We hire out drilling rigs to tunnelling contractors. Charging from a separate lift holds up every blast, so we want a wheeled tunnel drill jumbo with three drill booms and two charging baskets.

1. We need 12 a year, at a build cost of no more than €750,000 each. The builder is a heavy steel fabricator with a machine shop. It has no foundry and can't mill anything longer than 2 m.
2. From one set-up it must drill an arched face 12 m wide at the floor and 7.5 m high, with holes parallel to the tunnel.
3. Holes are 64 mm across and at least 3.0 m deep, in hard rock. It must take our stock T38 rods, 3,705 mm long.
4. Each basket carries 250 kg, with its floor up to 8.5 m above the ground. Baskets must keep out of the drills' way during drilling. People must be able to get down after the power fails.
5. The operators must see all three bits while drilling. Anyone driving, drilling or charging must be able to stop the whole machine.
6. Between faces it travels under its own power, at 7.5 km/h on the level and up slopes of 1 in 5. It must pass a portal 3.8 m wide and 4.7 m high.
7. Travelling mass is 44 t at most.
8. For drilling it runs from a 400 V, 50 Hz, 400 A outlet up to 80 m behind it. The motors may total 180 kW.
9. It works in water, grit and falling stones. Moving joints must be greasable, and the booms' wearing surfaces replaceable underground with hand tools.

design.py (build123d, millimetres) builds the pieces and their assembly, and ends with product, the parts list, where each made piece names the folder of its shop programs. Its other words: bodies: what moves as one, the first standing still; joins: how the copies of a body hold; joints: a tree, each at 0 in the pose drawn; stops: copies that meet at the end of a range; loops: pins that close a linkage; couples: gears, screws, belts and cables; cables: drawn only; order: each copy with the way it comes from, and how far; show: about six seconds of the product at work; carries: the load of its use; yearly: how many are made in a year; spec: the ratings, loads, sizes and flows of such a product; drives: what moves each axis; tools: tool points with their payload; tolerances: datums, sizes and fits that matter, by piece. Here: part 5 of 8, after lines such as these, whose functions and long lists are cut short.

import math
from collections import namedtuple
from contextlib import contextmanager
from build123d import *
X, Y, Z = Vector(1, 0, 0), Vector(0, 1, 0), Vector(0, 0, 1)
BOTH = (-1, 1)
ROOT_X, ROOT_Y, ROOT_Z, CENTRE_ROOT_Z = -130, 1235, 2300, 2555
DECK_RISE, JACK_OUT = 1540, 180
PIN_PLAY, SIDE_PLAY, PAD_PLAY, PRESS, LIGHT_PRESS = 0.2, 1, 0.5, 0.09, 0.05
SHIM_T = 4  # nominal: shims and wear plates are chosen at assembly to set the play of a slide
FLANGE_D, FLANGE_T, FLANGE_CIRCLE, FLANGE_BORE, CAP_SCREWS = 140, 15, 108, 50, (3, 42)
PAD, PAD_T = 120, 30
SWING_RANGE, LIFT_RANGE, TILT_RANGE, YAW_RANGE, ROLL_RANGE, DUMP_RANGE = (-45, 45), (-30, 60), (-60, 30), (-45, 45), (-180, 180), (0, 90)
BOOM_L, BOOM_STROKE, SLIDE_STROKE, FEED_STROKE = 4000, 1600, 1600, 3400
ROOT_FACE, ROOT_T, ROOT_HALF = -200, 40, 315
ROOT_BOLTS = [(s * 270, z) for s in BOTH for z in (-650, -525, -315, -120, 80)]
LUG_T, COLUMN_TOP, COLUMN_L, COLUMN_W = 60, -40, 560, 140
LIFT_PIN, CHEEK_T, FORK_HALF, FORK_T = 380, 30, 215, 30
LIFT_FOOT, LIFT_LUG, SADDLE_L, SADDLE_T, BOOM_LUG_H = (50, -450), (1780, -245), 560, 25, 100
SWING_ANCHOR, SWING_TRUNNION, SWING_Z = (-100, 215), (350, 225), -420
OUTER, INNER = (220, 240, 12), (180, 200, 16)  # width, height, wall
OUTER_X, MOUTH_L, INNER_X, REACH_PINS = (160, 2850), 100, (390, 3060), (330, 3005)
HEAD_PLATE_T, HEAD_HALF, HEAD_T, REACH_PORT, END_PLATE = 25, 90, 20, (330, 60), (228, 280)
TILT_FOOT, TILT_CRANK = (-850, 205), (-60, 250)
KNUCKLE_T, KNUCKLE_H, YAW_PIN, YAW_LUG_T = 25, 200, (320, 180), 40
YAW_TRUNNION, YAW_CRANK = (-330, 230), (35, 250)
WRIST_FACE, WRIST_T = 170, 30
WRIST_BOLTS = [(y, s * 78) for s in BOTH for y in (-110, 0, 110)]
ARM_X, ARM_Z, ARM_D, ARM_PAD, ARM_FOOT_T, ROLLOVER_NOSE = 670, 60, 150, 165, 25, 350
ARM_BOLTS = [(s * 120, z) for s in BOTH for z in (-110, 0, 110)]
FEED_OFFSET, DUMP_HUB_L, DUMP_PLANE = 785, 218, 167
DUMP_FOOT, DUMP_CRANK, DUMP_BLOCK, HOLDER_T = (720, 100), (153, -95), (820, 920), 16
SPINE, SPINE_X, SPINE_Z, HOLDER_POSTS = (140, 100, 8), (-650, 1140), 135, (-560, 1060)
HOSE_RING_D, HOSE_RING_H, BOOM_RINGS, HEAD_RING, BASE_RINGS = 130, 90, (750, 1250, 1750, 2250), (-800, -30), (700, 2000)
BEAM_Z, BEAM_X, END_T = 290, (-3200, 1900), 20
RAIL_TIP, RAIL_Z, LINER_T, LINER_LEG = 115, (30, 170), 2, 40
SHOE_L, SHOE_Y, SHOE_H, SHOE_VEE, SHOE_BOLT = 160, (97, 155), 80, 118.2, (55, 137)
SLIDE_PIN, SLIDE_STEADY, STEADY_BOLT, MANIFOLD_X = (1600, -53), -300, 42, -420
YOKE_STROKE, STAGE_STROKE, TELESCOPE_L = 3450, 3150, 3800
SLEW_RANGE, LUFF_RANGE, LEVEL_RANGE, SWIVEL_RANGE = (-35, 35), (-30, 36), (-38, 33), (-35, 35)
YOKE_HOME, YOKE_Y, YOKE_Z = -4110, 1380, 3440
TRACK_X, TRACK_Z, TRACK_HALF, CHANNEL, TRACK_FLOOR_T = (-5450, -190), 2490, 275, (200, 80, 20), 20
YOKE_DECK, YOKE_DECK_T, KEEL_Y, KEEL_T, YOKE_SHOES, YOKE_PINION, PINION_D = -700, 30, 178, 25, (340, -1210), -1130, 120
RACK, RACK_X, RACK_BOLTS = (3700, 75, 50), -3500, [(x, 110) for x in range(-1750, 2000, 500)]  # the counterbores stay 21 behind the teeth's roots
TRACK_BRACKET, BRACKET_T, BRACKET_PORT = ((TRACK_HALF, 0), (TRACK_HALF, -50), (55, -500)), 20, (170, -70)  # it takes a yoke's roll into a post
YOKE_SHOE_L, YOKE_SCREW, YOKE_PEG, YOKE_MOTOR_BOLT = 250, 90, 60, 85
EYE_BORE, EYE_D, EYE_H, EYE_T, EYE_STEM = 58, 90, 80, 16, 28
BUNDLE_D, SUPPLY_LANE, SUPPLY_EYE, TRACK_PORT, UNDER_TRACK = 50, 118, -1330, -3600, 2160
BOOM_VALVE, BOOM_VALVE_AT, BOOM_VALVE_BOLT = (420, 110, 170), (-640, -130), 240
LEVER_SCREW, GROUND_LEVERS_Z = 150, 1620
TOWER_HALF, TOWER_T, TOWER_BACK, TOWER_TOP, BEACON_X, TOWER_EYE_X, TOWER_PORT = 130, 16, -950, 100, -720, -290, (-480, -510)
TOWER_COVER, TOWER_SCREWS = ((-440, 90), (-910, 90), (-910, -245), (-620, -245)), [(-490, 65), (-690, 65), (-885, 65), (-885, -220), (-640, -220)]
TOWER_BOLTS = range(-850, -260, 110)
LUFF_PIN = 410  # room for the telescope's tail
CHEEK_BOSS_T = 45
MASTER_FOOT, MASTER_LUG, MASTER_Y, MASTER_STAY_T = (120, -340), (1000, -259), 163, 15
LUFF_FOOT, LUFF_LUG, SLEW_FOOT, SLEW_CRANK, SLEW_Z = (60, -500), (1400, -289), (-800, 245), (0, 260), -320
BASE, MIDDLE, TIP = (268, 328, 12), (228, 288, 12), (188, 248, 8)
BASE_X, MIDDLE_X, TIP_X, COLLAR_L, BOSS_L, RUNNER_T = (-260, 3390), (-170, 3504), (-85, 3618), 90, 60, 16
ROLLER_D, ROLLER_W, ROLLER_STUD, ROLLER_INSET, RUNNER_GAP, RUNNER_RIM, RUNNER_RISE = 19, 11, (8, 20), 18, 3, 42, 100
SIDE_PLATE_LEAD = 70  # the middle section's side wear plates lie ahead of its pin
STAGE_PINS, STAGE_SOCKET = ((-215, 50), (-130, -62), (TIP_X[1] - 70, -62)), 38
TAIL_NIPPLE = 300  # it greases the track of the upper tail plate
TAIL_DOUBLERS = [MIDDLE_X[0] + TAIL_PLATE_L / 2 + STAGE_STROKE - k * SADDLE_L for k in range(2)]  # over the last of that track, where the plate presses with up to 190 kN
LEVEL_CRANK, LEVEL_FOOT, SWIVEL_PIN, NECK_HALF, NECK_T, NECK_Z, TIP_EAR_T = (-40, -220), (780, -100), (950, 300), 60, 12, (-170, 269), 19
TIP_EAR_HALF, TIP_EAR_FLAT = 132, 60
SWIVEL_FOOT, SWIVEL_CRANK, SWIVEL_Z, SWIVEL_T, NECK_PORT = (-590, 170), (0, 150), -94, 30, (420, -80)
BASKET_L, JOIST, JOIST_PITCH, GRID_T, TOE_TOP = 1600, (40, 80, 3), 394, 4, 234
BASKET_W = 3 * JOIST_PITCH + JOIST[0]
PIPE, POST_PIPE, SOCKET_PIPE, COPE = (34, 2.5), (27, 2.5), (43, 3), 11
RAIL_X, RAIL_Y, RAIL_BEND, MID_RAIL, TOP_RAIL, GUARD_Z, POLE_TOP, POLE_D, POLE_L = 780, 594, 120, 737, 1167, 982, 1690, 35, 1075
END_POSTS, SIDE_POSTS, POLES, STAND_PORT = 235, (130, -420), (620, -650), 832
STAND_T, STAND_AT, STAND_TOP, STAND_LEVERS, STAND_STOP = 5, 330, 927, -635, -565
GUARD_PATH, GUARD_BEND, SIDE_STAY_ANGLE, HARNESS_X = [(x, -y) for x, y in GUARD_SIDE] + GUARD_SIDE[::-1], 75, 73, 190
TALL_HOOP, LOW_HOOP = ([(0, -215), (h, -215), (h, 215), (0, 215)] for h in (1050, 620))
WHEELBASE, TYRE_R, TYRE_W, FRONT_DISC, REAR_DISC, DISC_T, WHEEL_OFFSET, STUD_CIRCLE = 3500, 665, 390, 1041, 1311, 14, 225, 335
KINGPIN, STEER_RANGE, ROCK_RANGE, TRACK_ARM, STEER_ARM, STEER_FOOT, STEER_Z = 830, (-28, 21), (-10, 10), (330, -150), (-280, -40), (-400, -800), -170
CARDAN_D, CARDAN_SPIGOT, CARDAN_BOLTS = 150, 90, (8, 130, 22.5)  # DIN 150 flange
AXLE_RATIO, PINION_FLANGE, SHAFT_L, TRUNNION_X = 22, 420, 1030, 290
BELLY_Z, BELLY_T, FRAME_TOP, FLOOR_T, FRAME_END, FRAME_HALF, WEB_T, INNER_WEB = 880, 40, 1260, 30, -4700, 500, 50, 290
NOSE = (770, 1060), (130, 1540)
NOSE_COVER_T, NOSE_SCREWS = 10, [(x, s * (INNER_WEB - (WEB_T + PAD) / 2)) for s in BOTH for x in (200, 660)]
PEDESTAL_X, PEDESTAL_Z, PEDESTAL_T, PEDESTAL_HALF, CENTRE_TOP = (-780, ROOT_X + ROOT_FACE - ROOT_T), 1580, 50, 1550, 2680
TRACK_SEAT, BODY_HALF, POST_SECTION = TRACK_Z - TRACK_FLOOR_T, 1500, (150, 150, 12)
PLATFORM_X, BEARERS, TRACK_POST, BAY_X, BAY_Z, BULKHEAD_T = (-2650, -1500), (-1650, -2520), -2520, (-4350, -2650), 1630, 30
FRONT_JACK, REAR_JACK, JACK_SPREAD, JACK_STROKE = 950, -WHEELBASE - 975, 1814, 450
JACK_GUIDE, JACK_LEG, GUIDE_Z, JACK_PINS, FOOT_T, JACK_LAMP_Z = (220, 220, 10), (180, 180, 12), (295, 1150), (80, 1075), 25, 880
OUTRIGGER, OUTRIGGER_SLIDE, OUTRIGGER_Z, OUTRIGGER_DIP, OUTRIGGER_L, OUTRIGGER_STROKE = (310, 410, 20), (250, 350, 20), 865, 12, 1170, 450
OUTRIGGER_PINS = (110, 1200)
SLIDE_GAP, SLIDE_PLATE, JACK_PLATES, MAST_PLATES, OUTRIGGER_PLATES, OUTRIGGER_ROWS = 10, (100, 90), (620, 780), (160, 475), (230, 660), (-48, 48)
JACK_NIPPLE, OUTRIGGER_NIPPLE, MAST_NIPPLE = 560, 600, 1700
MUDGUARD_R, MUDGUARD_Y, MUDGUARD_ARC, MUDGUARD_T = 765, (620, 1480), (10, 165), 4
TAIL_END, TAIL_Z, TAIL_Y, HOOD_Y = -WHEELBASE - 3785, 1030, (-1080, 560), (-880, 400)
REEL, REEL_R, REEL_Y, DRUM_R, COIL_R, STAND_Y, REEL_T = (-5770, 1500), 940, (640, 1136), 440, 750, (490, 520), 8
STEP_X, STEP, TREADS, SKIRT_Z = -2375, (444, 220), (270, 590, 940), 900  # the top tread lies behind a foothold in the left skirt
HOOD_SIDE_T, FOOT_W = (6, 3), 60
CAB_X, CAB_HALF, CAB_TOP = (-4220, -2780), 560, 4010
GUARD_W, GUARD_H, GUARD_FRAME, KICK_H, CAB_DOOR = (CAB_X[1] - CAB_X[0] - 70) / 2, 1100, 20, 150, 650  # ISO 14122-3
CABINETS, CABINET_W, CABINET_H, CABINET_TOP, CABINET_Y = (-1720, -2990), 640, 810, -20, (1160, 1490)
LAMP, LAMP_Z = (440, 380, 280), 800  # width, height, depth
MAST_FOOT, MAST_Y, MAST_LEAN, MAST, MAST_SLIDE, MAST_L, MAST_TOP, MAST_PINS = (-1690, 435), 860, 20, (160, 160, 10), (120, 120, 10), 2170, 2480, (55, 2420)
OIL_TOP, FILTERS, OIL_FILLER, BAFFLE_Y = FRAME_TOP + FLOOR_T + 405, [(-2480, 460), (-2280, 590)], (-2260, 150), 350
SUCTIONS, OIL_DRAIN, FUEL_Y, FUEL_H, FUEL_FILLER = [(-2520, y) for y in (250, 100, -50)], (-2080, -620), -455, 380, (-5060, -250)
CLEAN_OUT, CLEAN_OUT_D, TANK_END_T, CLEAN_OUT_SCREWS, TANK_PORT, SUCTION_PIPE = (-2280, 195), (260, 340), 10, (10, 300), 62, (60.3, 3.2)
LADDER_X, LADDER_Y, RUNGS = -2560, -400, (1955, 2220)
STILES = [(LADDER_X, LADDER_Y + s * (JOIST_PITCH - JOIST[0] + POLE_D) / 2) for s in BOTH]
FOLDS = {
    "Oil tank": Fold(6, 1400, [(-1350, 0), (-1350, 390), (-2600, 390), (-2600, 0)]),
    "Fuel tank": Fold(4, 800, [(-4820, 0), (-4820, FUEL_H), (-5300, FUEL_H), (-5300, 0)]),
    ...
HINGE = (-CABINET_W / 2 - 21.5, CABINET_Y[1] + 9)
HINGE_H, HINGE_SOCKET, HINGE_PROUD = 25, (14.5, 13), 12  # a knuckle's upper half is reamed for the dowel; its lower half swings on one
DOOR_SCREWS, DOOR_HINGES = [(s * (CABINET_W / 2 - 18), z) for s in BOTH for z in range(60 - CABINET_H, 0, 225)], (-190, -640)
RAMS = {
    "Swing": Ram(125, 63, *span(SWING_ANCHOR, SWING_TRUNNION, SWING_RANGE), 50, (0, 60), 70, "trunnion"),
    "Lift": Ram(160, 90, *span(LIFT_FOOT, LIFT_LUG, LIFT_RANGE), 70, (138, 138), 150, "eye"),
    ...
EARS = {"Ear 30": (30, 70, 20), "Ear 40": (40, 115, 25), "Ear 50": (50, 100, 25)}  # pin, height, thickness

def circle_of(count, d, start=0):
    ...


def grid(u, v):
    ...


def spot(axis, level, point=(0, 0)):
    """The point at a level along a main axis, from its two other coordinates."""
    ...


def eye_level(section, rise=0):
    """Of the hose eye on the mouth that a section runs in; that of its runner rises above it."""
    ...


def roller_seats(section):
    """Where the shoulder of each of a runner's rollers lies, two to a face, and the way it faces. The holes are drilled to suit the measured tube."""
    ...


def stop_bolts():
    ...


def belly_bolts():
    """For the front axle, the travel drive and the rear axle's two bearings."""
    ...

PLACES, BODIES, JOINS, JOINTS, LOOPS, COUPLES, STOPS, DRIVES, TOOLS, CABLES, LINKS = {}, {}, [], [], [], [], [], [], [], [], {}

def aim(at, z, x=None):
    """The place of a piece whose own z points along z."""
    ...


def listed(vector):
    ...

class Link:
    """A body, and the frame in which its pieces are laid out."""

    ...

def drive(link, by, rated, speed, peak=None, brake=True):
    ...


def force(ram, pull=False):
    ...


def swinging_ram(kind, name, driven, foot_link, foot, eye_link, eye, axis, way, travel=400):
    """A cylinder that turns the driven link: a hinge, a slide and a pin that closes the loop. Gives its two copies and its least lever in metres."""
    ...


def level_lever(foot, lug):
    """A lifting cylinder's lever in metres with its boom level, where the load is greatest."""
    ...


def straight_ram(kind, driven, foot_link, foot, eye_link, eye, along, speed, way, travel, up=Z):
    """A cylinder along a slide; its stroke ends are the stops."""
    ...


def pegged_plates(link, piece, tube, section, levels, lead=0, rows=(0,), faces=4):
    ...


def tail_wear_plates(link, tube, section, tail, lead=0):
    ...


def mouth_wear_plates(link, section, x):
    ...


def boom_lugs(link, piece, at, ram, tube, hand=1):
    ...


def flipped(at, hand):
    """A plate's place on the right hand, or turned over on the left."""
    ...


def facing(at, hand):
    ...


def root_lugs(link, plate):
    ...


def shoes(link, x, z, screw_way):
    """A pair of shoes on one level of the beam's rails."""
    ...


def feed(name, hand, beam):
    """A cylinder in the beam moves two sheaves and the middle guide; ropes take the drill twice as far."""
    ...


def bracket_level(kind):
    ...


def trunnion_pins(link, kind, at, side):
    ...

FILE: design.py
def drill_boom(rig, pose):
    name, hand = pose.name, pose.hand
    root = rig.moved(Pos(ROOT_X, pose.y, pose.z))
    post = root.hinge(f"{name} swing", (0, 0, 0), Z, pose.swing, SWING_RANGE)
    outer = post.hinge(f"{name} lift", X * LIFT_PIN, -Y, pose.lift, LIFT_RANGE)
    inner = outer.slide(f"{name} extension", (0, 0, 0), X, pose.reach, BOOM_STROKE)
    head = inner.moved(Pos(BOOM_L, 0, 0))
    knuckle = head.hinge(f"{name} feed tilt", (0, 0, 0), -Y, pose.tilt, TILT_RANGE)
    yaw = knuckle.moved(Pos(spot(Y, 0, YAW_PIN)))
    wrist = yaw.hinge(f"{name} feed swing", (0, 0, 0), Z, pose.yaw, YAW_RANGE)
    arm = wrist.hinge(f"{name} rollover", X * ARM_X, X, 0, ROLL_RANGE)
    holder = arm.hinge(f"{name} dump", (0, hand * FEED_OFFSET, ARM_Z), -Y, 0, DUMP_RANGE)
    beam = holder.slide(f"{name} beam slide", Z * BEAM_Z, X, pose.slide, SLIDE_STROKE)

    with root.group(f"{name} root joint", X):
        plate = root.put("Root plate")
        root_lugs(root, plate)
        for s in BOTH:
            root.clevis("Ear 50", (SWING_ANCHOR[0], s * SWING_ANCHOR[1], SWING_Z), Z, -X, RAMS["Swing"].eyes[1], plate)
        with post.group(f"{name} post", X):
            column = post.put("Post column")
            webs = [post.put("Post web", Z * z, X, weld=column) for z in (-95, -555)]
            cheeks = [post.put("Post cheek", Y * s * (COLUMN_W + CHEEK_T) / 2, Y * s, weld=[column, *webs]) for s in BOTH]
            hub = post.put("Post hub", aim(X * LIFT_PIN, -Y), Y, weld=[*cheeks, webs[0]])
            for s, cheek in zip(BOTH, cheeks):
                for k in BOTH:
                    post.put("Swing bracket", flipped((SWING_TRUNNION[0], s * SWING_TRUNNION[1], SWING_Z + k * bracket_level("Swing")), s), Y * s, weld=cheek)
            post.bushes("Main bush", X * LIFT_PIN, Y, 2 * (FORK_HALF - SIDE_PLAY) - 60, hub)
            post.bushes("Main bush", Z * (COLUMN_TOP - COLUMN_L / 2), Z, COLUMN_L - 60, column)
            post.nipple((0, COLUMN_W / 2, COLUMN_TOP - 120), Y)
            post.nipple((LIFT_PIN, 0, 70), Z)
        root.flanged_pin("Swing pin", Z * (COLUMN_TOP + SIDE_PLAY + LUG_T), Z)
    root.screws("Bolt M24x75", X, ROOT_FACE, ROOT_BOLTS, singly=True)

    with outer.group(f"{name} boom", X):
        tube = outer.put("Outer boom")
        plate = outer.put("Fork plate", way=-X, weld=tube)
        ears = [outer.put("Fork ear", Y * s * (FORK_HALF + FORK_T / 2), Y * s, weld=plate) for s in BOTH]
        for s in BOTH:
            outer.put("Fork gusset", Z * s * (OUTER[1] / 2 + 6), Z * s, weld=[tube, *ears])
        outer.put("Boom mouth", X * (OUTER_X[1] + MOUTH_L / 2), X, weld=tube)
        boom_lugs(outer, "Lift saddle", LIFT_LUG, RAMS["Lift"], tube)
        outer.put("Head web", aim((1310, hand * (OUTER[0] / 2 + 6), 0), Y), Y * hand, weld=tube)  # as a doubler
        outer.lifting_eye((1250, 0, OUTER[1] / 2), tube)
        for x in BOOM_RINGS:
            outer.put("Hose ring", aim((x, -hand * (OUTER[0] / 2 + HOSE_RING_H), 0), Y * -hand), Y * -hand, weld=tube)
        with inner.group(f"{name} inner boom", X, 3200):
            tube = inner.put("Inner boom")
            plate = inner.put("End plate", X * INNER_X[1], X, weld=tube)
            webs = [head.put("Head web", Z * s * 66, X, weld=plate) for s in BOTH]
            cheeks = [head.put("Head cheek", Y * s * (HEAD_HALF - HEAD_T / 2), Y * s, weld=[plate, *webs]) for s in BOTH]
            hub = head.put("Head hub", aim((0, 0, 0), Y), Y, weld=cheeks)
            head.put("Hose ring", aim((-800, -hand * (HEAD_HALF + HOSE_RING_H), -30), Y * -hand), Y * -hand, weld=cheeks[hand < 0])
            head.bushes("Wrist bush", (0, 0, 0), Y, 2 * HEAD_HALF - 55, hub)
            head.nipple(Z * -60, -Z)
            tail_wear_plates(inner, tube, INNER, INNER_X[0])
            straight_ram("Reach", inner, outer, X * REACH_PINS[0], inner, X * REACH_PINS[1], X, 200, -X, 3000)
            inner.pin(40, INNER[0], X * REACH_PINS[1], Y * hand)
        outer.pin(40, OUTER[0], X * REACH_PINS[0], Y * hand)
        mouth_wear_plates(outer, INNER, OUTER_X[1] + MOUTH_L / 2)
    outer.flanged_pin("Lift pin", Y * hand * (FORK_HALF + FORK_T), Y * hand)
    foot = spot(Y, 0, LIFT_FOOT) + X * LIFT_PIN
    pair, _ = swinging_ram("Lift", outer.body, outer, post, foot, outer, spot(Y, 0, LIFT_LUG), -Y, Z + X, 300)
    post.pin(70, COLUMN_W + 2 * CHEEK_T, foot, Y * hand)
    outer.pin(70, 200, spot(Y, 0, LIFT_LUG), Y * hand)
    drive(outer, pair, force(RAMS["Lift"]) * level_lever(LIFT_FOOT, LIFT_LUG), 8)
    for s, side in zip(BOTH, "AB"):
        anchor, trunnion = ((x, s * y, SWING_Z) for x, y in (SWING_ANCHOR, SWING_TRUNNION))
        pair, lever = swinging_ram("Swing", f"{post.body} {side}", post, post, trunnion, root, anchor, -Z, Z * -s, 200)
        trunnion_pins(post, "Swing", trunnion, s)
        root.pin(50, 112, anchor, Z, Y * s * 250)
    drive(post, pair, (force(RAMS["Swing"]) + force(RAMS["Swing"], True)) * lever, 10)

    with knuckle.group(f"{name} knuckle", X):
        hub = yaw.put("Knuckle hub", facing((0, 0, 0), -hand))
        plates = [yaw.put("Knuckle plate", Z * s * 70, Z * s, weld=hub) for s in BOTH]
        cheeks = [knuckle.put("Knuckle cheek", Y * s * (HEAD_HALF + SIDE_PLAY + KNUCKLE_T / 2), Y * s, weld=plates) for s in BOTH]
        for k in BOTH:
            yaw.put("Feed swing bracket", flipped((YAW_TRUNNION[0], hand * YAW_TRUNNION[1], k * bracket_level("Feed swing")), hand), Y * hand, weld=cheeks[hand > 0])
        yaw.bushes("Wrist bush", (0, 0, 0), Z, KNUCKLE_H - 55, hub)
        yaw.nipple(Y * -hand * 60, Y * -hand)
    knuckle.flanged_pin("Tilt pin", Y * -hand * (HEAD_HALF + SIDE_PLAY + KNUCKLE_T), Y * -hand)
    pair, lever = swinging_ram("Tilt", knuckle.body, knuckle, head, spot(Y, 0, TILT_FOOT), knuckle, spot(Y, 0, TILT_CRANK), Y, Z)
    head.pin(50, 2 * HEAD_HALF, spot(Y, 0, TILT_FOOT), Y * hand)
    knuckle.pin(50, 2 * (HEAD_HALF + SIDE_PLAY + KNUCKLE_T), spot(Y, 0, TILT_CRANK), Y * -hand)
    drive(knuckle, pair, force(RAMS["Tilt"], True) * lever, 10)

    with wrist.group(f"{name} wrist", X):
        plate = wrist.put("Wrist plate")
        for s in BOTH:
            wrist.put("Wrist ear", flipped(Z * s * 43.5, hand), -X, weld=plate)
        for s in BOTH:
            wrist.put("Wrist lug", Z * s * ((KNUCKLE_H + YAW_LUG_T) / 2 + SIDE_PLAY), -X, weld=plate)
        pair = wrist.put("Rollover shaft", X * ARM_X, X), arm.put("Rollover housing", flipped((0, 0, 0), hand), together=True)
        wrist.screws("Screw M20x60, thread lock", -X, WRIST_FACE, WRIST_BOLTS)
        with wrist.group(f"{name} hose clamp", X, 200):
            plate = wrist.put("Arm cap", aim(X * (ARM_X + ROLLOVER_NOSE), X, Y))
            for s in BOTH:
                wrist.put("Hose ring", aim((ARM_X + ROLLOVER_NOSE + 12 + HOSE_RING_H, s * 40, 0), X), X, weld=plate)
        wrist.screws("Screw M12x35, thread lock", X, ARM_X + ROLLOVER_NOSE + 12, circle_of(*CAP_SCREWS))
    drive(arm, pair, 22000, 20)
    wrist.flanged_pin("Feed swing pin", Z * (KNUCKLE_H / 2 + SIDE_PLAY + YAW_LUG_T), Z)
    trunnion, crank = ((x, hand * y, 0) for x, y in (YAW_TRUNNION, YAW_CRANK))
    pair, lever = swinging_ram("Feed swing", wrist.body, wrist, yaw, trunnion, wrist, crank, Z, Z * -hand)
    trunnion_pins(yaw, "Feed swing", trunnion, hand)
    wrist.pin(50, 112, crank, Z)
    drive(wrist, pair, force(RAMS["Feed swing"], True) * lever, 10)

    lever_y = hand * (FEED_OFFSET - DUMP_PLANE)
    with arm.group(f"{name} cross arm", Y * hand, 200):
        plate = arm.put("Arm foot", flipped(Y * hand * (ARM_PAD + ARM_FOOT_T / 2), hand))
        shaft = arm.put("Cross arm", aim(Z * ARM_Z, Y * hand), Y * hand, weld=plate)
        arm.put("Arm gusset", facing(Y * hand * (ARM_PAD + ARM_FOOT_T), hand), -Z, weld=[plate, shaft])
        for s in BOTH:
            arm.put("Dump lever", (0, lever_y + hand * s * 43.5, ARM_Z), Y * hand, weld=shaft)
    arm.screws("Screw M20x60, thread lock", Y * hand, hand * (ARM_PAD + ARM_FOOT_T), ARM_BOLTS)
    foot = spot(Y, -hand * DUMP_PLANE, DUMP_FOOT)
    with holder.group(f"{name} feed holder", Y * hand, 300):
        spine = holder.put("Holder spine", Z * SPINE_Z)
        cheeks = [holder.put("Holder cheek", Y * s * (SPINE[0] + HOLDER_T) / 2, Y * s, weld=spine) for s in BOTH]
        hub = holder.put("Holder hub", aim((0, 0, 0), Y), Y, weld=cheeks)
        for x in HOLDER_POSTS:
            for s in BOTH:
                holder.put("Holder post", facing(X * x, s), Y * s, weld=spine)
        block = holder.put("Dump block", facing(X * sum(DUMP_BLOCK) / 2, hand), -Z, weld=[spine, *cheeks])
        holder.clevis("Ear 50", foot, Y, X, RAMS["Dump"].eyes[0], block)
        holder.bushes("Dump bush", (0, 0, 0), Y, DUMP_HUB_L - 70, hub)
        holder.nipple(Z * -80, -Z)
    cap = arm.moved(aim((0, hand * (FEED_OFFSET + DUMP_HUB_L / 2 + SIDE_PLAY), ARM_Z), Y * hand))
    cap.put("Arm cap", travel=50)
    cap.screws("Screw M12x35, thread lock", Z, 12, circle_of(*CAP_SCREWS))
    crank = spot(Y, lever_y, DUMP_CRANK) + Z * ARM_Z
    pair, lever = swinging_ram("Dump", holder.body, holder, holder, foot, arm, crank, -Y, -Z, 200)
    holder.pin(50, 112, foot, Y * -hand)
    arm.pin(50, 112, crank, Y * -hand)
    drive(holder, pair, force(RAMS["Dump"], True) * lever, 10)

    foot = (HOLDER_POSTS[0], 0, BEAM_Z + SLIDE_PIN[1])
    with beam.group(f"{name} feed unit", Z, 400):
        feed(name, hand, beam)
        straight_ram("Slide", beam, beam, spot(Y, 0, SLIDE_PIN), holder, foot, -X, 200, -X, 2200)
        beam.pin(30, 104, spot(Y, 0, SLIDE_PIN), Y * hand)
    holder.pin(30, 2 * SHOE_Y[1], foot, Y * hand)
    for x in HOLDER_POSTS:
        shoes(holder, x, BEAM_Z + RAIL_Z[0], Z)


def basket(cage, hand):
    floor = JOIST[1] + GRID_T
    ends = [cage.put("Basket end", (BASKET_L / 2 - JOIST[0] / 2, 0, JOIST[1] / 2))]
    joists = [cage.put("Basket joist", (0, (k - 1.5) * JOIST_PITCH, JOIST[1] / 2), weld=ends) for k in range(4)]
    ends.append(cage.put("Basket end", (JOIST[0] / 2 - BASKET_L / 2, 0, JOIST[1] / 2), weld=joists))
    for s in BOTH:
        for k in range(3):
            cage.put("Basket rib", (s * 260, (k - 1) * JOIST_PITCH, JOIST[1] / 2), weld=joists[k:k + 2])
    plate = cage.put("Swivel plate", way=-Z, weld=joists[1:3])
    hanger = cage.put("Lamp pad", aim((8, -hand * (SWIVEL_CRANK[1] + EARS["Ear 30"][1]), -SWIVEL_T - PAD / 2), Z, Y * -hand), -Z, weld=plate)
    cage.clevis("Ear 30", (0, -hand * SWIVEL_CRANK[1], SWIVEL_Z), Z, Y * -hand, RAMS["Swivel"].eyes[1], hanger)
    cage.put("King pin", way=-Z, weld=plate)
    grid_plate = cage.put("Basket grid", Z * JOIST[1], weld=joists + ends)
    halves, rails, uprights = {}, {}, {}
    for s in BOTH:
        spots = [Pos(s * RAIL_X, k * END_POSTS) * Rot(0, 0, 90) for k in BOTH] + [Pos(SIDE_POSTS[s < 0], k * RAIL_Y) for k in BOTH]
        under = grid_plate
        for piece, foot, height in ("Lower post", floor, MID_RAIL), ("Upper post", MID_RAIL + COPE, TOP_RAIL):
            posts = [cage.put(piece, Pos(Z * foot) * p, weld=under) for p in spots]
            under = cage.put("Basket rail", facing(Z * height, s), weld=posts + halves.get(height, []))
            halves[height], rails[s, height], uprights[s] = [under], under, posts
    guard = cage.put("Hand guard", Z * GUARD_Z, X, 1000, weld=posts[2:])
    for s, front, side in zip(BOTH, posts, posts[2:]):
        cage.put("Guard stay", (RAIL_X, s * END_POSTS, GUARD_Z), -Z, 10, weld=[front, guard])
        cage.put("Guard stay", Pos(SIDE_POSTS[0], s * RAIL_Y, GUARD_Z) * Rot(0, 0, s * SIDE_STAY_ANGLE), -Z, 10, weld=[side, guard])
        inward = (Y * -s - Z).normalized()  # a harness anchor for each of two men
        cage.put("Ring eye", aim(Vector(HARNESS_X, s * RAIL_Y, TOP_RAIL) + inward * (PIPE[0] / 2 + EYE_H), inward), inward, 100, weld=rails[1, TOP_RAIL])
    caps = []
    for s in BOTH:
        toe = cage.put("Toe plate", aim(Z * (floor + TOE_TOP) / 2, Y * s, X * s), (X + Y) * s, weld=grid_plate)
        for x in POLES:
            y = s * (BASKET_W + SOCKET_PIPE[0]) / 2
            socket = cage.put("Pole socket", (x, y, JOIST[1] + 20), travel=1200, weld=[toe, *(rails[math.copysign(1, x), height] for height in halves)])
            y -= s * ((SOCKET_PIPE[0] - POLE_D) / 2 - SOCKET_PIPE[1])  # the pole drops in loosely, and is welded lying against one side
            pole = cage.put("Pole", (x, y, POLE_TOP - POLE_L), weld=socket)
            caps.append(((x, y, POLE_TOP), pole))
    stand, desk = cage.moved(Pos(0, hand * STAND_AT, 0)), STAND_TOP + STAND_T / 2
    stand.put("Control stand", way=[X * 30, Z * 1200], weld=[grid_plate, uprights[-1][hand > 0]])
    lever_station(stand.moved(Pos(STAND_LEVERS, 0, desk)))
    stop_button(stand, (STAND_STOP, 0, desk), Z, STAND_T)
    for at, pole in caps:
        cage.put("Pole cap", at, travel=30, press=pole)
    TOOLS.append({"on": grid_plate, "at": listed(cage.point(Z * floor)), "payload_kg": 250})


def stop_button(link, at, way, panel, *onward):
    link.put("Stop button", aim(at, way), [way * 150, *onward] if onward else way, 80)
    link.put("Button nut", aim(Vector(at) - way * panel, -way), -way, 60)


def lever_station(link):
    link.put("Basket levers", travel=100)
    link.screws("Screw M8x14, thread lock", Z, 6, [(0, s * LEVER_SCREW) for s in BOTH])


def basket_boom(rig, pose):
    name, hand = pose.name, pose.hand
    yoke = rig.slide(f"{name} yoke", (YOKE_HOME, hand * YOKE_Y, YOKE_Z), X, pose.yoke, YOKE_STROKE)
    post = yoke.hinge(f"{name} slew", (0, 0, 0), Z, pose.swing, SLEW_RANGE)
    base = post.hinge(f"{name} luff", X * LUFF_PIN, -Y, pose.lift, LUFF_RANGE)
    middle = base.slide(f"{name} first stage", (0, 0, 0), X, pose.middle, STAGE_STROKE)
    tip = middle.slide(f"{name} second stage", (0, 0, 0), X, pose.tip, STAGE_STROKE)
    head = tip.moved(Pos(TELESCOPE_L, 0, 0))
    neck = head.hinge(f"{name} level", (0, 0, 0), -Y, pose.tilt, LEVEL_RANGE)
    swivel = neck.moved(Pos(spot(Y, 0, SWIVEL_PIN)))
    cage = swivel.hinge(f"{name} swivel", (0, 0, 0), Z, pose.swivel, SWIVEL_RANGE)
    track = rig.moved(Pos(0, hand * ROOT_Y, TRACK_Z))
    carriage = yoke.moved(Pos(0, hand * (ROOT_Y - YOKE_Y), YOKE_DECK))
    pinion = carriage.hinge(f"{name} pinion", X * YOKE_PINION, Z)
    keel_z = TRACK_Z + CHANNEL[0] / 2 - YOKE_Z - YOKE_DECK

    track.put("Yoke rack", facing(X * RACK_X, hand))
    track.screws("Bolt M16x40, thread lock", Z, 20, [(RACK_X + x, hand * y) for x, y in RACK_BOLTS])
    foot = (SLEW_FOOT[0], -hand * SLEW_FOOT[1], SLEW_Z)
    with yoke.group(f"{name} carriage", -X, 5600):
        plate = carriage.put("Yoke plate", flipped(Z * -YOKE_DECK_T / 2, hand))
        keels = [carriage.put("Yoke keel", (0, s * KEEL_Y, keel_z), -Z, weld=plate) for s in BOTH]
        face = yoke.put("Tower face", weld=plate)
        sides = [yoke.put("Tower side", Y * s * (TOWER_HALF - TOWER_T / 2), weld=[plate, face]) for s in BOTH]
        for s, side in zip(BOTH, sides):
            yoke.put("End plate", aim((BEACON_X - 40, 0, SLEW_Z + s * 43.5 - HEAD_PLATE_T / 2), X, Z), weld=sides)  # it backs an ear of the slew cylinder
            for x in TOWER_BOLTS:
                yoke.put("Hood foot", (x, s * (TOWER_HALF + FOOT_W / 2), YOKE_DECK), Y * s, weld=side)
        yoke.lifting_eye((TOWER_EYE_X, 0, TOWER_TOP + 10), yoke.put("Tower back", way=Z - X, weld=[plate, *sides]))
        carriage.put("Ring eye", (SUPPLY_EYE, -hand * SUPPLY_LANE, EYE_H), weld=plate)
        root_lugs(yoke, face)
        yoke.clevis("Ear 40", foot, Z, Y * hand, RAMS["Slew"].eyes[0], sides[hand < 0])
        hoop = carriage.moved(aim((-1405, hand * 40, 0), X, Z))
        with hoop.group(f"{name} hoop", X):
            hoop.put("Upper post", aim((520, COPE + TALL_HOOP[0][1], 0), Y), -X, weld=hoop.put("Tall hoop", way=X, weld=plate))
        carriage.put("Low hoop", aim((-1150, hand * 305, 0), Y, Z), weld=plate)
        for s in BOTH:
            for x in YOKE_SHOES:
                carriage.put("Yoke peg", aim((x, s * (KEEL_Y + KEEL_T / 2), keel_z), Y * s), Y * s, weld=keels[s > 0])
                carriage.put("Yoke shim", facing((x, s * (KEEL_Y + KEEL_T / 2), keel_z), s), Y * s)
                carriage.put("Yoke shoe", facing((x, s * (KEEL_Y + KEEL_T / 2 + SHIM_T), keel_z), s), Y * s)
                carriage.screws("Screw M20x60, thread lock", Y * s, s * (KEEL_Y + KEEL_T / 2 + 36), [(x + k * YOKE_SCREW, keel_z) for k in BOTH])
            yoke.screws("Bolt M16x40, thread lock", Z, YOKE_DECK + 8, [(x, s * (TOWER_HALF + FOOT_W / 2)) for x in TOWER_BOLTS])
            yoke.put("Tower cover", Y * s * (TOWER_HALF + 2), Y * s)
            yoke.screws("Screw M8x14, thread lock", Y * s, s * (TOWER_HALF + 4), TOWER_SCREWS)
        yoke.put("Beacon", (BEACON_X, 0, TOWER_TOP + 10))
        valve = carriage.moved(Pos(BOOM_VALVE_AT[0], hand * BOOM_VALVE_AT[1]))
        valve.put("Basket valve", way=Y * -hand)
        valve.screws("Bolt M16x40, thread lock", Z, 15, [(s * BOOM_VALVE_BOLT, 0) for s in BOTH])
    motor = carriage.put("Yoke motor", X * YOKE_PINION), pinion.put("Yoke pinion", together=True)
    carriage.screws("Bolt M16x40, thread lock", Z, 15, [(YOKE_PINION + x, y) for x, y in grid(YOKE_MOTOR_BOLT, YOKE_MOTOR_BOLT)])
    stop, _ = [track.put("Track stop", (TRACK_X[0], s * KEEL_Y, 0), -X) for s in BOTH]
    track.screws("Bolt M16x40, thread lock", -Z, -TRACK_FLOOR_T, stop_bolts())
    STOPS.extend({"joint": yoke.body, "at": at, "between": [keels[0], end]} for at, end in zip(yoke.joint["range"], (stop, f"Track end-{1 + (hand > 0)}")))
    COUPLES.append({"follows": pinion.body, "drive": yoke.body, "ratio": hand * 360 / (math.pi * PINION_D), "between": [motor[1], motor[0]], "unit": True})
    drive(yoke, motor, 60000, 150)

    half = BASE[0] / 2 + BOSS_L + SIDE_PLAY
    stay = 2 * MASTER_Y - half - MASTER_STAY_T
    with post.group(f"{name} post", X):
        column = post.put("Post column", Rot(0, 0, 180))
        plate = post.put("Slew plate", way=X, weld=column)
        for s in BOTH:
            cheek = post.put("Slew cheek", Y * s * (half + KNUCKLE_T / 2), X, weld=plate)
            post.put("Cheek boss", aim((LUFF_PIN, s * (half + KNUCKLE_T), 0), Y * s), Y * s, weld=cheek)
        post.put("Master stay", Y * -hand * (stay + MASTER_STAY_T / 2), X, weld=plate)
        for s in BOTH:
            post.put("Slew ear", flipped(Z * (SLEW_Z + s * 43.5), -hand), Y * -hand, weld=plate)
        for s in BOTH:
            for z in -75, -540:
                post.put("Slew rib", flipped(Z * z, s), Y * s, weld=[column, plate])
        post.bushes("Main bush", Z * (COLUMN_TOP - COLUMN_L / 2), Z, COLUMN_L - 60, column)
        post.nipple((0, -COLUMN_W / 2, COLUMN_TOP - 120), -Y)
    yoke.flanged_pin("Swing pin", Z * (COLUMN_TOP + SIDE_PLAY + LUG_T), Z)
    crank = (SLEW_CRANK[0], -hand * SLEW_CRANK[1], SLEW_Z)
    pair, lever = swinging_ram("Slew", post.body, post, yoke, foot, post, crank, Z * hand, Z, 250)
    yoke.pin(40, 112, foot, Z)
    post.pin(40, 112, crank, Z)
    drive(post, pair, force(RAMS["Slew"], True) * lever, 6)

    with base.group(f"{name} telescope", X):
        tube = base.put("Base section")
        base.collar("Base band", LUFF_LUG[0] + SADDLE_L / 2 + 20, tube)
        for x in TAIL_DOUBLERS:
            base.put("Lift saddle", (x, 0, (BASE[1] + SADDLE_T) / 2), weld=tube)
        collar = base.put("Base mouth", X * (BASE_X[1] + COLLAR_L / 2), X, weld=tube)
        base.hose_eye((BASE_X[1] + COLLAR_L / 2, 0, eye_level(MIDDLE)), collar)
        for x in BASE_RINGS:
            base.put("Hose ring", (x, 0, BASE[1] / 2 + HOSE_RING_H), weld=tube)
        plate = boom_lugs(base, "Luff saddle", LUFF_LUG, RAMS["Luff"], tube, -hand)
        lug = spot(Y, -hand * MASTER_Y, MASTER_LUG)
        base.clevis("Ear 30", lug, Y, Z, RAMS["Master"].eyes[1], plate)
        places = [aim(Y * s * (BASE[0] + BOSS_L) / 2, Y * s, Z) for s in BOTH]
        bosses = [base.put("Pivot boss", place, Y * s, weld=tube) for s, place in zip(BOTH, places)]
        for s, place, boss in zip(BOTH, places, bosses):
            base.put("Pivot doubler", Y * s * (BASE[0] / 2 + 8), Y * s, weld=[tube, boss])
            base.put("Main bush", place, Y * s, press=boss)
            base.moved(place).nipple(X * 85, X)
        with middle.group(f"{name} middle section", X, 4000):
            tube = middle.put("Middle section")
            collar = middle.put("Middle mouth", X * (MIDDLE_X[1] + COLLAR_L / 2), X, weld=tube)
            middle.hose_eye((MIDDLE_X[1] + COLLAR_L / 2, 0, eye_level(TIP)), collar)
            hose_runner("Middle runner", middle, MIDDLE, MIDDLE_X[1], pose.middle)
            with tip.group(f"{name} tip section", X, 4000):
                inner = tip.put("Tip section")
                with tip.group(f"{name} tip plate", X, 200):
                    plate = tip.put("End plate", X * TIP_X[1], weld=inner)
                    tip.clevis("Ear 30", spot(Y, 0, STAGE_PINS[2]), Y, X, RAMS["Second stage"].eyes[1], plate)
                ear_y = HEAD_HALF + SIDE_PLAY + TIP_EAR_T / 2
                ears = [head.put("Tip ear", Y * s * ear_y, X, weld=plate) for s in BOTH]
                tip.hose_eye((TIP_X[1] + HEAD_PLATE_T + TIP_EAR_FLAT - EYE_STEM, -hand * ear_y, TIP_EAR_HALF + EYE_H), ears[hand < 0])
                hose_runner("Tip runner", tip, TIP, TIP_X[1], pose.tip)
                tail_wear_plates(tip, inner, TIP, TIP_X[0])
                straight_ram("Second stage", tip, middle, spot(Y, 0, STAGE_PINS[1]), tip, spot(Y, 0, STAGE_PINS[2]), X, 150, -X, 4000)
                tip.pin(30, 104, spot(Y, 0, STAGE_PINS[2]), Y * hand, Y * hand * 60)
            gland = Vector(STAGE_PINS[1][0], 0, STAGE_PINS[0][1])
            barrel, _ = straight_ram("First stage", middle, middle, gland, base, spot(Y, 0, STAGE_PINS[0]), -X, 150, -X, 4000)
            for s in BOTH:
                middle.put("Stage trunnion", aim(gland + Y * s * MIDDLE[0] / 2, Y * s), Y * s, 80, press=[tube, barrel])
            middle.pin(30, MIDDLE[0], spot(Y, 0, STAGE_PINS[1]), Y * hand)
            tail_wear_plates(middle, tube, MIDDLE, MIDDLE_X[0], SIDE_PLATE_LEAD)
        base.pin(40, BASE[0], spot(Y, 0, STAGE_PINS[0]), Y * hand)
        base.nipple((TAIL_NIPPLE, 0, BASE[1] / 2), Z)
        mouth_wear_plates(base, MIDDLE, BASE_X[1] + COLLAR_L / 2)
        mouth_wear_plates(middle, TIP, MIDDLE_X[1] + COLLAR_L / 2)
    for s in BOTH:
        post.flanged_pin("Stub pin", (LUFF_PIN, s * (half + KNUCKLE_T + CHEEK_BOSS_T), 0), Y * s)
    foot = spot(Y, 0, MASTER_FOOT) + X * LUFF_PIN
    swinging_ram("Master", f"{name} master", base, post, foot - Y * hand * MASTER_Y, base, lug, -Y, Z + X, 300)
    post.pin(30, half + KNUCKLE_T - stay, foot - Y * hand * (half + KNUCKLE_T + stay) / 2, Y * -hand)
    base.pin(30, 104, lug, Y * -hand)
    foot = spot(Y, 0, LUFF_FOOT) + X * LUFF_PIN
    pair, _ = swinging_ram("Luff", base.body, base, post, foot, base, spot(Y, 0, LUFF_LUG), -Y, Z + X * 0.3, 250)
    post.pin(70, 2 * (half + KNUCKLE_T), foot, Y * hand)
    base.pin(70, 200, spot(Y, 0, LUFF_LUG), Y * hand)
    drive(base, pair, force(RAMS["Luff"]) * level_lever(LUFF_FOOT, LUFF_LUG), 5)

    with neck.group(f"{name} neck", X):
        column = neck.put("Neck column", X * SWIVEL_PIN[0])
        cheeks = [neck.put("Neck cheek", Y * s * (NECK_HALF + NECK_T / 2), Y * s, weld=column) for s in BOTH]
        hub = neck.put("Head hub", aim((0, 0, 0), Y), Y, weld=cheeks)
        neck.put("Neck belly", way=-Z, weld=cheeks)
        for s in BOTH:
            swivel.put("Swivel arm", flipped(Z * (SWIVEL_Z + s * 44.5), -hand), -X, weld=[column, *cheeks])
        neck.bushes("Wrist bush", (0, 0, 0), Y, 2 * HEAD_HALF - 55, hub)
        neck.nipple(Z * -60, -Z)
        neck.nipple(X * (SWIVEL_PIN[0] + NECK_HALF), X)
        neck.bushes("Main bush", (SWIVEL_PIN[0], 0, sum(NECK_Z) / 2), Z, NECK_Z[1] - NECK_Z[0] - 60, column)
        swinging_ram("Level", neck.body, neck, neck, spot(Y, 0, LEVEL_FOOT), head, spot(Y, 0, LEVEL_CRANK), Y, X)
        neck.pin(40, 2 * (NECK_HALF + NECK_T), spot(Y, 0, LEVEL_FOOT), Y * hand)
    head.pin(60, 220, (0, 0, 0), Y * hand)
    head.pin(40, 220, spot(Y, 0, LEVEL_CRANK), Y * hand)
    COUPLES.append({"follows": neck.body, "drive": base.body, "ratio": -1, "cable": True})  # through the hoses from the master cylinder

    with cage.group(f"{name} cage"):
        basket(cage, hand)
    cap = cage.moved(aim(Z * (NECK_Z[0] - SWIVEL_PIN[1] - SIDE_PLAY), -Z))
    cap.put("Arm cap")
    cap.screws("Screw M12x35, thread lock", Z, 12, circle_of(*CAP_SCREWS))
    foot, crank = ((x, -hand * y, SWIVEL_Z) for x, y in (SWIVEL_FOOT, SWIVEL_CRANK))
    pair, lever = swinging_ram("Swivel", cage.body, cage, swivel, foot, cage, crank, Z * hand, [X * -120, Z * 300])
    swivel.pin(30, 104, foot, -Z)
    cage.pin(30, 104, crank, -Z)
    drive(cage, pair, force(RAMS["Swivel"], True) * lever, 10)


def hose_runner(piece, link, section, front, out):
    rider = link.slide(f"{link.body} runner", X * (front - 12), -X, out / 2, STAGE_STROKE / 2)
    with rider.group(rider.body, -X, 4000):
        rider.hose_eye(Z * eye_level(section, RUNNER_RISE), rider.put(piece))
        for at, inward in roller_seats(section):
            rider.put("Runner roller", aim(at, inward), inward, 30)
    COUPLES.append({"follows": rider.body, "drive": link.body, "ratio": 0.5, "cable": True})

def outrigger_frame(rig, s):
    dip = math.radians(OUTRIGGER_DIP)
    return rig.moved(aim((FRONT_JACK, 0, OUTRIGGER_Z), Vector(0, s * math.sin(dip), math.cos(dip)), Vector(0, s * math.cos(dip), -math.sin(dip))))


def mast_frame(link, s):
    """Its x runs up the mast."""
    return link.moved(aim(spot(Y, s * MAST_Y, MAST_FOOT), Y, Z.rotate(Axis.Y, MAST_LEAN)))


def on_mast(y, length):
    return Pos(spot(Y, y, MAST_FOOT)) * Rot(0, MAST_LEAN, 0) * Pos(0, 0, length)


def nose_slope(rig):
    slope = (spot(Y, 0, NOSE[1]) - spot(Y, 0, NOSE[0])).normalized()
    return rig.moved(aim(spot(Y, 0, NOSE[0]), Y.cross(slope), slope))


def tank_side(rig, at, s):
    return rig.moved(aim(spot(Y, s * (FOLDS["Oil tank"].width / 2 + TANK_END_T), at) + Z * (FRAME_TOP + FLOOR_T + 12), Y * s))


def tank(link, name, end_t, floor):
    with link.group(name.lower()):
        shell = link.put(name, weld=floor)
        for s in BOTH:
            link.put(f"{name} end", Y * s * (FOLDS[name].width + end_t) / 2, Y * s, weld=[shell, floor])
    return shell


def frame(rig):
    """Everything that is welded before the frame is painted."""
    belly = rig.put("Belly plate")
    inner = [rig.put("Frame web", Y * s * INNER_WEB, weld=belly) for s in BOTH]
    webs = [rig.put("Frame web", Y * s * (FRAME_HALF - WEB_T / 2), weld=belly) for s in BOTH]
    top = rig.put("Frame top", weld=webs)
    nose = rig.put("Nose wall", way=X, weld=webs + inner)
    floor = rig.put("Pedestal floor", weld=webs + inner)
    for x, y in NOSE_SCREWS:
        nose_slope(rig).put("Lamp pad", aim((x, y, -PAD_T), X, Z), weld=inner[y < 0])
    face = rig.put("Pedestal face", weld=floor)
    walls = [rig.put("Pedestal wall", Y * (s * ROOT_Y + k * (ROOT_HALF - 15)), -X, weld=[floor, face]) for s in BOTH for k in BOTH]
    centre = [rig.put("Pedestal wall", (0, s * (ROOT_HALF - 15), CENTRE_TOP - TRACK_SEAT), -X, weld=face) for s in BOTH]
    back = rig.put("Pedestal back", weld=[floor, *walls, *centre])
    rig.put("Pedestal cap", weld=[face, back])
    beams = []
    for s in BOTH:
        link = outrigger_frame(rig, s)
        beams.append(link.put("Outrigger beam", way=X, weld=[nose, *beams]))
        link.collar("Outrigger collar", OUTRIGGER_L - 25, beams[-1])
    rig.put("Lamp guard", aim((FRONT_JACK + (OUTRIGGER[0] + LAMP[2]) / 2, 0, LAMP_Z), Z, Y), X, weld=beams)

    bulkheads = [rig.put("Bulkhead", X * (x - s * BULKHEAD_T / 2), weld=top) for s, x in zip(BOTH, BAY_X)]
    bay = rig.put("Bay floor", weld=bulkheads)
    seats = []
    for s, web, side in zip(BOTH, webs, ("Left", "Right")):
        stays = [rig.put("Lamp pad", aim((x, s * (FRAME_HALF + PAD / 2), TYRE_R + math.sqrt(705 ** 2 - x ** 2)), X, Z), Y * s, weld=web) for x in (-420, 220)]
        with rig.group(f"{side.lower()} mudguard", Y * s):
            guard = rig.put("Mudguard", (0, s * sum(MUDGUARD_Y) / 2, TYRE_R))
            rig.put("Mudguard rim", (0, s * (MUDGUARD_Y[0] + 3), TYRE_R), Y * -s, weld=[guard, *stays])
            rig.put("Mudguard rim", (0, s * (MUDGUARD_Y[1] - 3), TYRE_R), Y * s, weld=guard)
        bearers = [rig.put("Bearer", (x, s * (BODY_HALF + FRAME_HALF - 10) / 2, FRAME_TOP - 125), Y * s, weld=web) for x in BEARERS]
        platform = rig.put("Platform", flipped(Z * (FRAME_TOP + FLOOR_T / 2), s), weld=[top, *bearers])
        apron = rig.put("Side skirt" if s > 0 else "Step skirt", Y * s * (BODY_HALF - 5), Y * s, weld=[platform, bay])
        hangers = [rig.put("Step side", (STEP_X + k * (STEP[0] / 2 + 4), s * (BODY_HALF - 120), 0), -Z, 400, weld=apron) for k in BOTH]
        for z in reversed(TREADS[:2] if s > 0 else TREADS):
            rig.put("Step tread", (STEP_X, s * (BODY_HALF - 120), z), -Z, 700, weld=hangers)
        post = rig.put("Track post", (TRACK_POST, s * ROOT_Y, 0), weld=platform)
        beam = rig.put("Rear jack beam", (REAR_JACK, s * (ROOT_Y - JACK_GUIDE[0] / 2 + FRAME_HALF) / 2, 1090), Y * s, weld=web)
        guide = rig.put("Rear jack guide", (REAR_JACK, s * ROOT_Y, 0), Y * s, weld=beam)
        rig.put("Jack collar", (REAR_JACK, s * ROOT_Y, GUIDE_Z[0]), Y * s, weld=guide)
        seats.append(rig.put("Track floor", flipped((0, s * ROOT_Y, TRACK_Z - TRACK_FLOOR_T / 2), s), weld=[face, back, post, guide]))
        brackets = [rig.put("Track bracket", (x + k * (section[0] + BRACKET_T) / 2, s * ROOT_Y, TRACK_SEAT), Y * s, weld=[leg, seats[-1]])
                    for leg, x, section in ((guide, REAR_JACK, JACK_GUIDE), (post, TRACK_POST, POST_SECTION)) for k in BOTH]
        rig.put("Arm gusset", aim((REAR_JACK - JACK_GUIDE[0] / 2 - BRACKET_T, s * ROOT_Y, TRACK_SEAT + ARM_D / 2 - ARM_Z), Z, Y), Y * s, weld=[brackets[0], seats[-1]])
        channels = [rig.put("Track channel", aim((0, s * ROOT_Y + k * TRACK_HALF, TRACK_Z + CHANNEL[0] / 2), Y * -k), weld=seats[-1]) for k in BOTH]
        rig.put("Track end", (TRACK_X[1] + 10, s * ROOT_Y, TRACK_Z + CHANNEL[0] / 2), X, weld=channels)
        bracket = rig.put("Mast bracket", on_mast(s * (MAST_Y - MAST[0] / 2 + FRAME_HALF) / 2, 700), -Z, 300, weld=web)
        mast = mast_frame(rig, s).put("Mast tube", way=X, travel=2600, weld=bracket)
        rig.put("Mast pad", on_mast(s * (MAST_Y + MAST[0] / 2 + ROOT_Y - TRACK_HALF) / 2, MAST_L), weld=[mast, channels[s < 0]])
    floor, oil = rig.put("Oil tank floor", Z * (FRAME_TOP + FLOOR_T), weld=top), rig.moved(Pos(0, 0, FRAME_TOP + FLOOR_T + 12))
    (front, _), *_, (back, _) = FOLDS["Fuel tank"].path
    for k in range(2):  # the baffle is two of the fuel tank's end plates
        oil.put("Fuel tank end", (FOLDS["Oil tank"].path[-1][0] + 5 - back + k * (front - back + 4), BAFFLE_Y, 0), weld=floor)
    shell = tank(oil, "Oil tank", TANK_END_T, floor)
    for piece, places, z in ("Suction pipe", SUCTIONS, OIL_TOP - 340), ("Oil filter", FILTERS, OIL_TOP), ("Filler neck", [OIL_FILLER], OIL_TOP):
        for at in places:
            rig.put(piece, (*at, z), weld=shell)
    for k, x in enumerate(CABINETS):
        box = rig.moved(Pos(x, 0, TRACK_SEAT))
        with rig.group(f"cabinet {k + 1}", Y):
            shell = box.put("Cabinet shell", Y * sum(CABINET_Y) / 2)
            shells = [shell, box.put("Cabinet shell", Pos(0, sum(CABINET_Y) / 2, CABINET_TOP - CABINET_H) * Rot(0, 180, 0), X + Z, weld=shell)]
            ends = [box.put(piece, Y * y, Y * s, weld=[*shells, seats[1]]) for s, y, piece in zip(BOTH, CABINET_Y, ("Cabinet back", "Door frame"))]
            for z in DOOR_HINGES:
                box.put("Hinge knuckle", (*HINGE, z - HINGE_H), -X, weld=ends[1])
    with rig.group("driver's stand"):
        floor = rig.put("Upper floor", weld=seats)
        beams = []
        for s in BOTH:
            posts = [rig.put("Cab post", (x, s * CAB_HALF, 0), weld=floor) for x in CAB_X]
            beams.append(rig.put("Cab post", aim((CAB_X[0] - 40 - TRACK_Z, s * CAB_HALF, CAB_TOP + 35), X), weld=posts))
            rig.put("Cab mesh", aim((CAB_X[0] - 35 - GUARD_FRAME / 2, s * GUARD_W / 2, TRACK_Z), Z, Y), -X, weld=[floor, posts[0]])
            for k, x, post in zip(BOTH, CAB_X, posts):
                rig.put("Cab mesh", ((sum(CAB_X) + k * GUARD_W) / 2, s * CAB_HALF, TRACK_Z), Y * s, 300, weld=[floor, post])
                rig.put("Slew rib", aim((x - k * (35 - COLUMN_W / 2), s * CAB_HALF, CAB_TOP - COLUMN_W / 2), Y * -k, Z), Y * s, weld=[post, beams[-1]])
        rig.put("Cab mesh", aim((CAB_X[1] + 35 + GUARD_FRAME / 2, 35 - CAB_HALF + CAB_DOOR + GUARD_W / 2, TRACK_Z), Z, Y), X, weld=[floor, posts[1]])
        rig.put("Cab roof", Z * (CAB_TOP + 70), weld=beams)
    stiles = [rig.put("Pole", (*at, OIL_TOP), travel=1000, weld=["Oil tank-1", floor]) for at in STILES]
    for z in RUNGS:
        rig.put("Basket rib", aim((LADDER_X, LADDER_Y, z), X, -Z), X, weld=stiles)
    rig.handle((CAB_X[1] + 35, -CAB_HALF, TRACK_Z + 600), X, "Cab post-2")
    rig.handle((TRACK_POST, -ROOT_Y - 75, 1700), -Y, "Track post-1")

    wall = rig.put("Tail wall", way=-X, weld=webs + [belly, top])
    tails = [rig.put("Tail web", Y * s * (FRAME_HALF - 20), -X, weld=wall) for s in BOTH]
    floor = rig.put("Tail floor", way=-X, weld=[wall, *tails])
    bumper = rig.put("Bumper", way=-X, weld=[floor, *tails])
    rig.put("Reel stand", spot(Y, 0, REEL), -X, weld=floor)
    rig.put("Reel guard", Y * (REEL_Y[1] + 130), Y, weld=[wall, bumper])
    shell = tank(rig.moved(Pos(0, FUEL_Y, TAIL_Z)), "Fuel tank", 4, floor)
    rig.put("Filler neck", spot(Z, TAIL_Z + FUEL_H + 2, FUEL_FILLER) + Y * FUEL_Y, weld=shell)


def wheel(link, s, twin):
    """The link's origin lies on the hub's face."""
    places = [aim(Y * s * (DISC_T - WHEEL_OFFSET), Y * s)] + [aim(Y * s * (DISC_T + WHEEL_OFFSET), Y * -s)] * twin
    for place in places:
        link.put("Rim", place, Y * s, 1200)
        link.put("Tyre", place, together=True)
    link.screws("Bolt M20x60", Y * s, s * DISC_T * len(places), circle_of(10, STUD_CIRCLE))


def running_gear(rig):
    """The engine's pump feeds the travel motor, whose gearbox drives both axles."""
    axis = rig.moved(Pos(0, 0, TYRE_R))
    shaft = axis.hinge("drive shaft", X * -WHEELBASE / 2, X)
    rear = axis.hinge("rear axle", X * -WHEELBASE, X, 0, ROCK_RANGE, holds_by="load")
    sides = dict(zip(BOTH, ("left", "right")))
    fronts = {s: axis.hinge(f"front {sides[s]} wheel", Y * s * FRONT_DISC, Y) for s in BOTH}
    knuckles = {s: rear.hinge(f"{sides[s]} steering", Y * s * KINGPIN, Z, 0, sorted(s * a for a in STEER_RANGE)) for s in BOTH}
    rears = {s: knuckles[s].hinge(f"rear {sides[s]} wheel", Y * s * (REAR_DISC - KINGPIN), Y) for s in BOTH}
    front_bolts, drive_bolts, rear_bolts = belly_bolts()

    onto_spigot = lambda s: [X * s * 5, Z * -400]
    middles = [s * (WHEELBASE / 2 - PINION_FLANGE - SHAFT_L / 2) for s in BOTH]
    motor = axis.put("Travel drive", X * -WHEELBASE / 2, -Z, 400), shaft.put("Travel output", together=True)
    rig.screws("Bolt M24x75", -Z, BELLY_Z - 35, drive_bolts)
    for s, middle in zip(BOTH, middles):
        shaft.put("Cardan shaft", X * middle, onto_spigot(s))
        shaft.screws("Screw M12x35, thread lock", X * s, middle - s * (SHAFT_L / 2 - 14), circle_of(*CARDAN_BOLTS), singly=True)
    axis.put("Front axle", way=onto_spigot(1))
    hubs = [fronts[s].put("Front hub", aim((0, 0, 0), Y * s), together=True) for s in BOTH]
    pinion = shaft.put("Front pinion", X * WHEELBASE / 2, together=True)
    rig.screws("Bolt M24x75", -Z, BELLY_Z - 35, front_bolts)
    rear.put("Rear axle", way=onto_spigot(-1))
    shaft.put("Rear pinion", X * -WHEELBASE / 2, together=True)
    for s in BOTH:
        axis.put("Axle bearing", X * (s * TRUNNION_X - WHEELBASE), together=True)
        knuckles[s].put(f"{sides[s].title()} knuckle", together=True)
        rears[s].put("Rear hub", aim((0, 0, 0), Y * s), together=True)
    rig.screws("Bolt M24x75", -Z, BELLY_Z - 35, rear_bolts)
    for s, middle in zip(BOTH, middles):
        shaft.screws("Screw M12x35, thread lock", X * -s, middle + s * (SHAFT_L / 2 - 14), circle_of(*CARDAN_BOLTS), singly=True)
    # Each axle has a differential, and the rear one drives its hubs through universal joints inside it
    COUPLES.append({"follows": shaft.body, "drive": fronts[-1].body, "ratio": AXLE_RATIO, "between": [pinion, hubs[0]], "unit": True})
    COUPLES.append({"follows": fronts[1].body, "drive": shaft.body, "ratio": 1 / AXLE_RATIO, "between": [hubs[1], pinion], "unit": True})

    arm = spot(Z, STEER_Z, TRACK_ARM)
    rod = knuckles[1].hinge("track rod", arm, Z, 0, (-30, 35))
    half = KINGPIN + TRACK_ARM[1]
    with rod.group("track rod", [X * 150, Z * -200]):
        bar = rod.put("Track rod", (0, -half, 1.5))
        for s in BOTH:
            rod.put("Track rod bush", Y * (s - 1) * half, -Z, 100, press=bar)
            rod.nipple((0, s * (half + 40) - half, 1.5), Y * s)
    LOOPS.append({"between": [rod.body, knuckles[-1].body], "at": listed(rod.point(Y * -2 * half)), "axis": [0, 0, 1]})
    for s in BOTH:
        knuckles[s].pin(40, 112, (TRACK_ARM[0], s * TRACK_ARM[1], STEER_Z + 10), Z)
    foot = spot(Z, STEER_Z, STEER_FOOT) + Y * KINGPIN
    pair, lever = swinging_ram("Steering", "steering", knuckles[1], rear, foot, knuckles[1], spot(Z, STEER_Z, STEER_ARM), -Z, Z)
    rear.pin(40, 112, foot - Z * 10, Z)
    knuckles[1].pin(40, 112, spot(Z, STEER_Z + 10, STEER_ARM), Z)
    drive(knuckles[1], pair, force(RAMS["Steering"], True) * lever, 10)
    for s in BOTH:
        for link, twin in (fronts[s], True), (rears[s], False):
            wheel(link, s, twin)
    drive(fronts[-1], motor, 4500 * AXLE_RATIO * 0.9, 203)


def jack(link, name):
    """The link's origin lies on the floor under the guide."""
    leg = link.slide(name, Z * JACK_OUT, -Z, JACK_OUT, JACK_STROKE)
    with link.group(name, -Z, 900):
        tube = leg.put("Jack leg")
        leg.put("Jack foot", way=X, weld=tube)
        pegged_plates(leg.moved(aim((0, 0, 0), X, Z)), "Slide wear plate", tube, JACK_LEG, JACK_PLATES)
        straight_ram("Jack", leg, link, Z * JACK_PINS[1], leg, Z * JACK_PINS[0], -Z, 50, Z, 900, Y)
        leg.pin(60, JACK_LEG[0], Z * JACK_PINS[0], X)
    link.pin(60, JACK_GUIDE[0], Z * JACK_PINS[1], X, X * 200, Z * -400)
    for s in BOTH:
        link.nipple((s * JACK_GUIDE[0] / 2, 0, JACK_NIPPLE), X * s)


def outriggers(rig):
    for s, side in zip(BOTH, ("left", "right")):
        beam = outrigger_frame(rig, s)
        slide = beam.slide(f"{side} outrigger", (0, 0, 0), X, OUTRIGGER_STROKE, OUTRIGGER_STROKE)
        foot = Link(slide.body, rig.frame * Pos(FRONT_JACK, s * JACK_SPREAD, 0))
        seat_z = OUTRIGGER_Z - (JACK_SPREAD - JACK_GUIDE[0] / 2 - 25) * math.tan(math.radians(OUTRIGGER_DIP))
        with slide.group(slide.body, X):
            tube = slide.put("Outrigger slide")
            for k in BOTH:
                slide.put("Outrigger tail plate", flipped((0, 0, 0), k), -X, weld=tube)
            seat = foot.put("Jack seat", (0, -s * (JACK_GUIDE[0] + 25) / 2, seat_z), Y * s, weld=tube)
            guide = foot.put("Front jack guide", way=Y * s, weld=seat)
            foot.put("Jack cap", Z * GUIDE_Z[1], weld=guide)
            foot.put("Lamp pad", (JACK_GUIDE[0] / 2, 0, JACK_LAMP_Z), X, weld=guide)
            foot.put("Jack collar", Z * GUIDE_Z[0], -Z, weld=guide)
            pegged_plates(slide, "Slide wear plate", tube, OUTRIGGER_SLIDE, OUTRIGGER_PLATES, rows=OUTRIGGER_ROWS)
            straight_ram("Outrigger", slide, beam, X * OUTRIGGER_PINS[0], slide, X * OUTRIGGER_PINS[1], X, 80, -X, 1200, Y)
            slide.pin(30, OUTRIGGER_SLIDE[1], X * OUTRIGGER_PINS[1], -Z)
        beam.pin(30, OUTRIGGER[1], X * OUTRIGGER_PINS[0], Z)
        for k in BOTH:
            beam.nipple((OUTRIGGER_NIPPLE, 0, k * OUTRIGGER[1] / 2), Z * k)
        foot.put("Work lamp", (JACK_GUIDE[0] / 2 + PAD_T, 0, JACK_LAMP_Z), X)
        foot.put("Work lamp lens", (JACK_GUIDE[0] / 2 + PAD_T, 0, JACK_LAMP_Z), together=True)
        jack(foot, f"front {side} jack")
        jack(rig.moved(Pos(REAR_JACK, s * ROOT_Y, 0)), f"rear {side} jack")


def floodlight(link, at):
    link.put("Floodlight", at, X)
    link.put("Floodlight lens", at, together=True)
    for s in BOTH:
        link.screws("Screw M12x35, thread lock", Y * s, at[1] + s * (LAMP[0] / 2 + 3), [(at[0], at[2])])
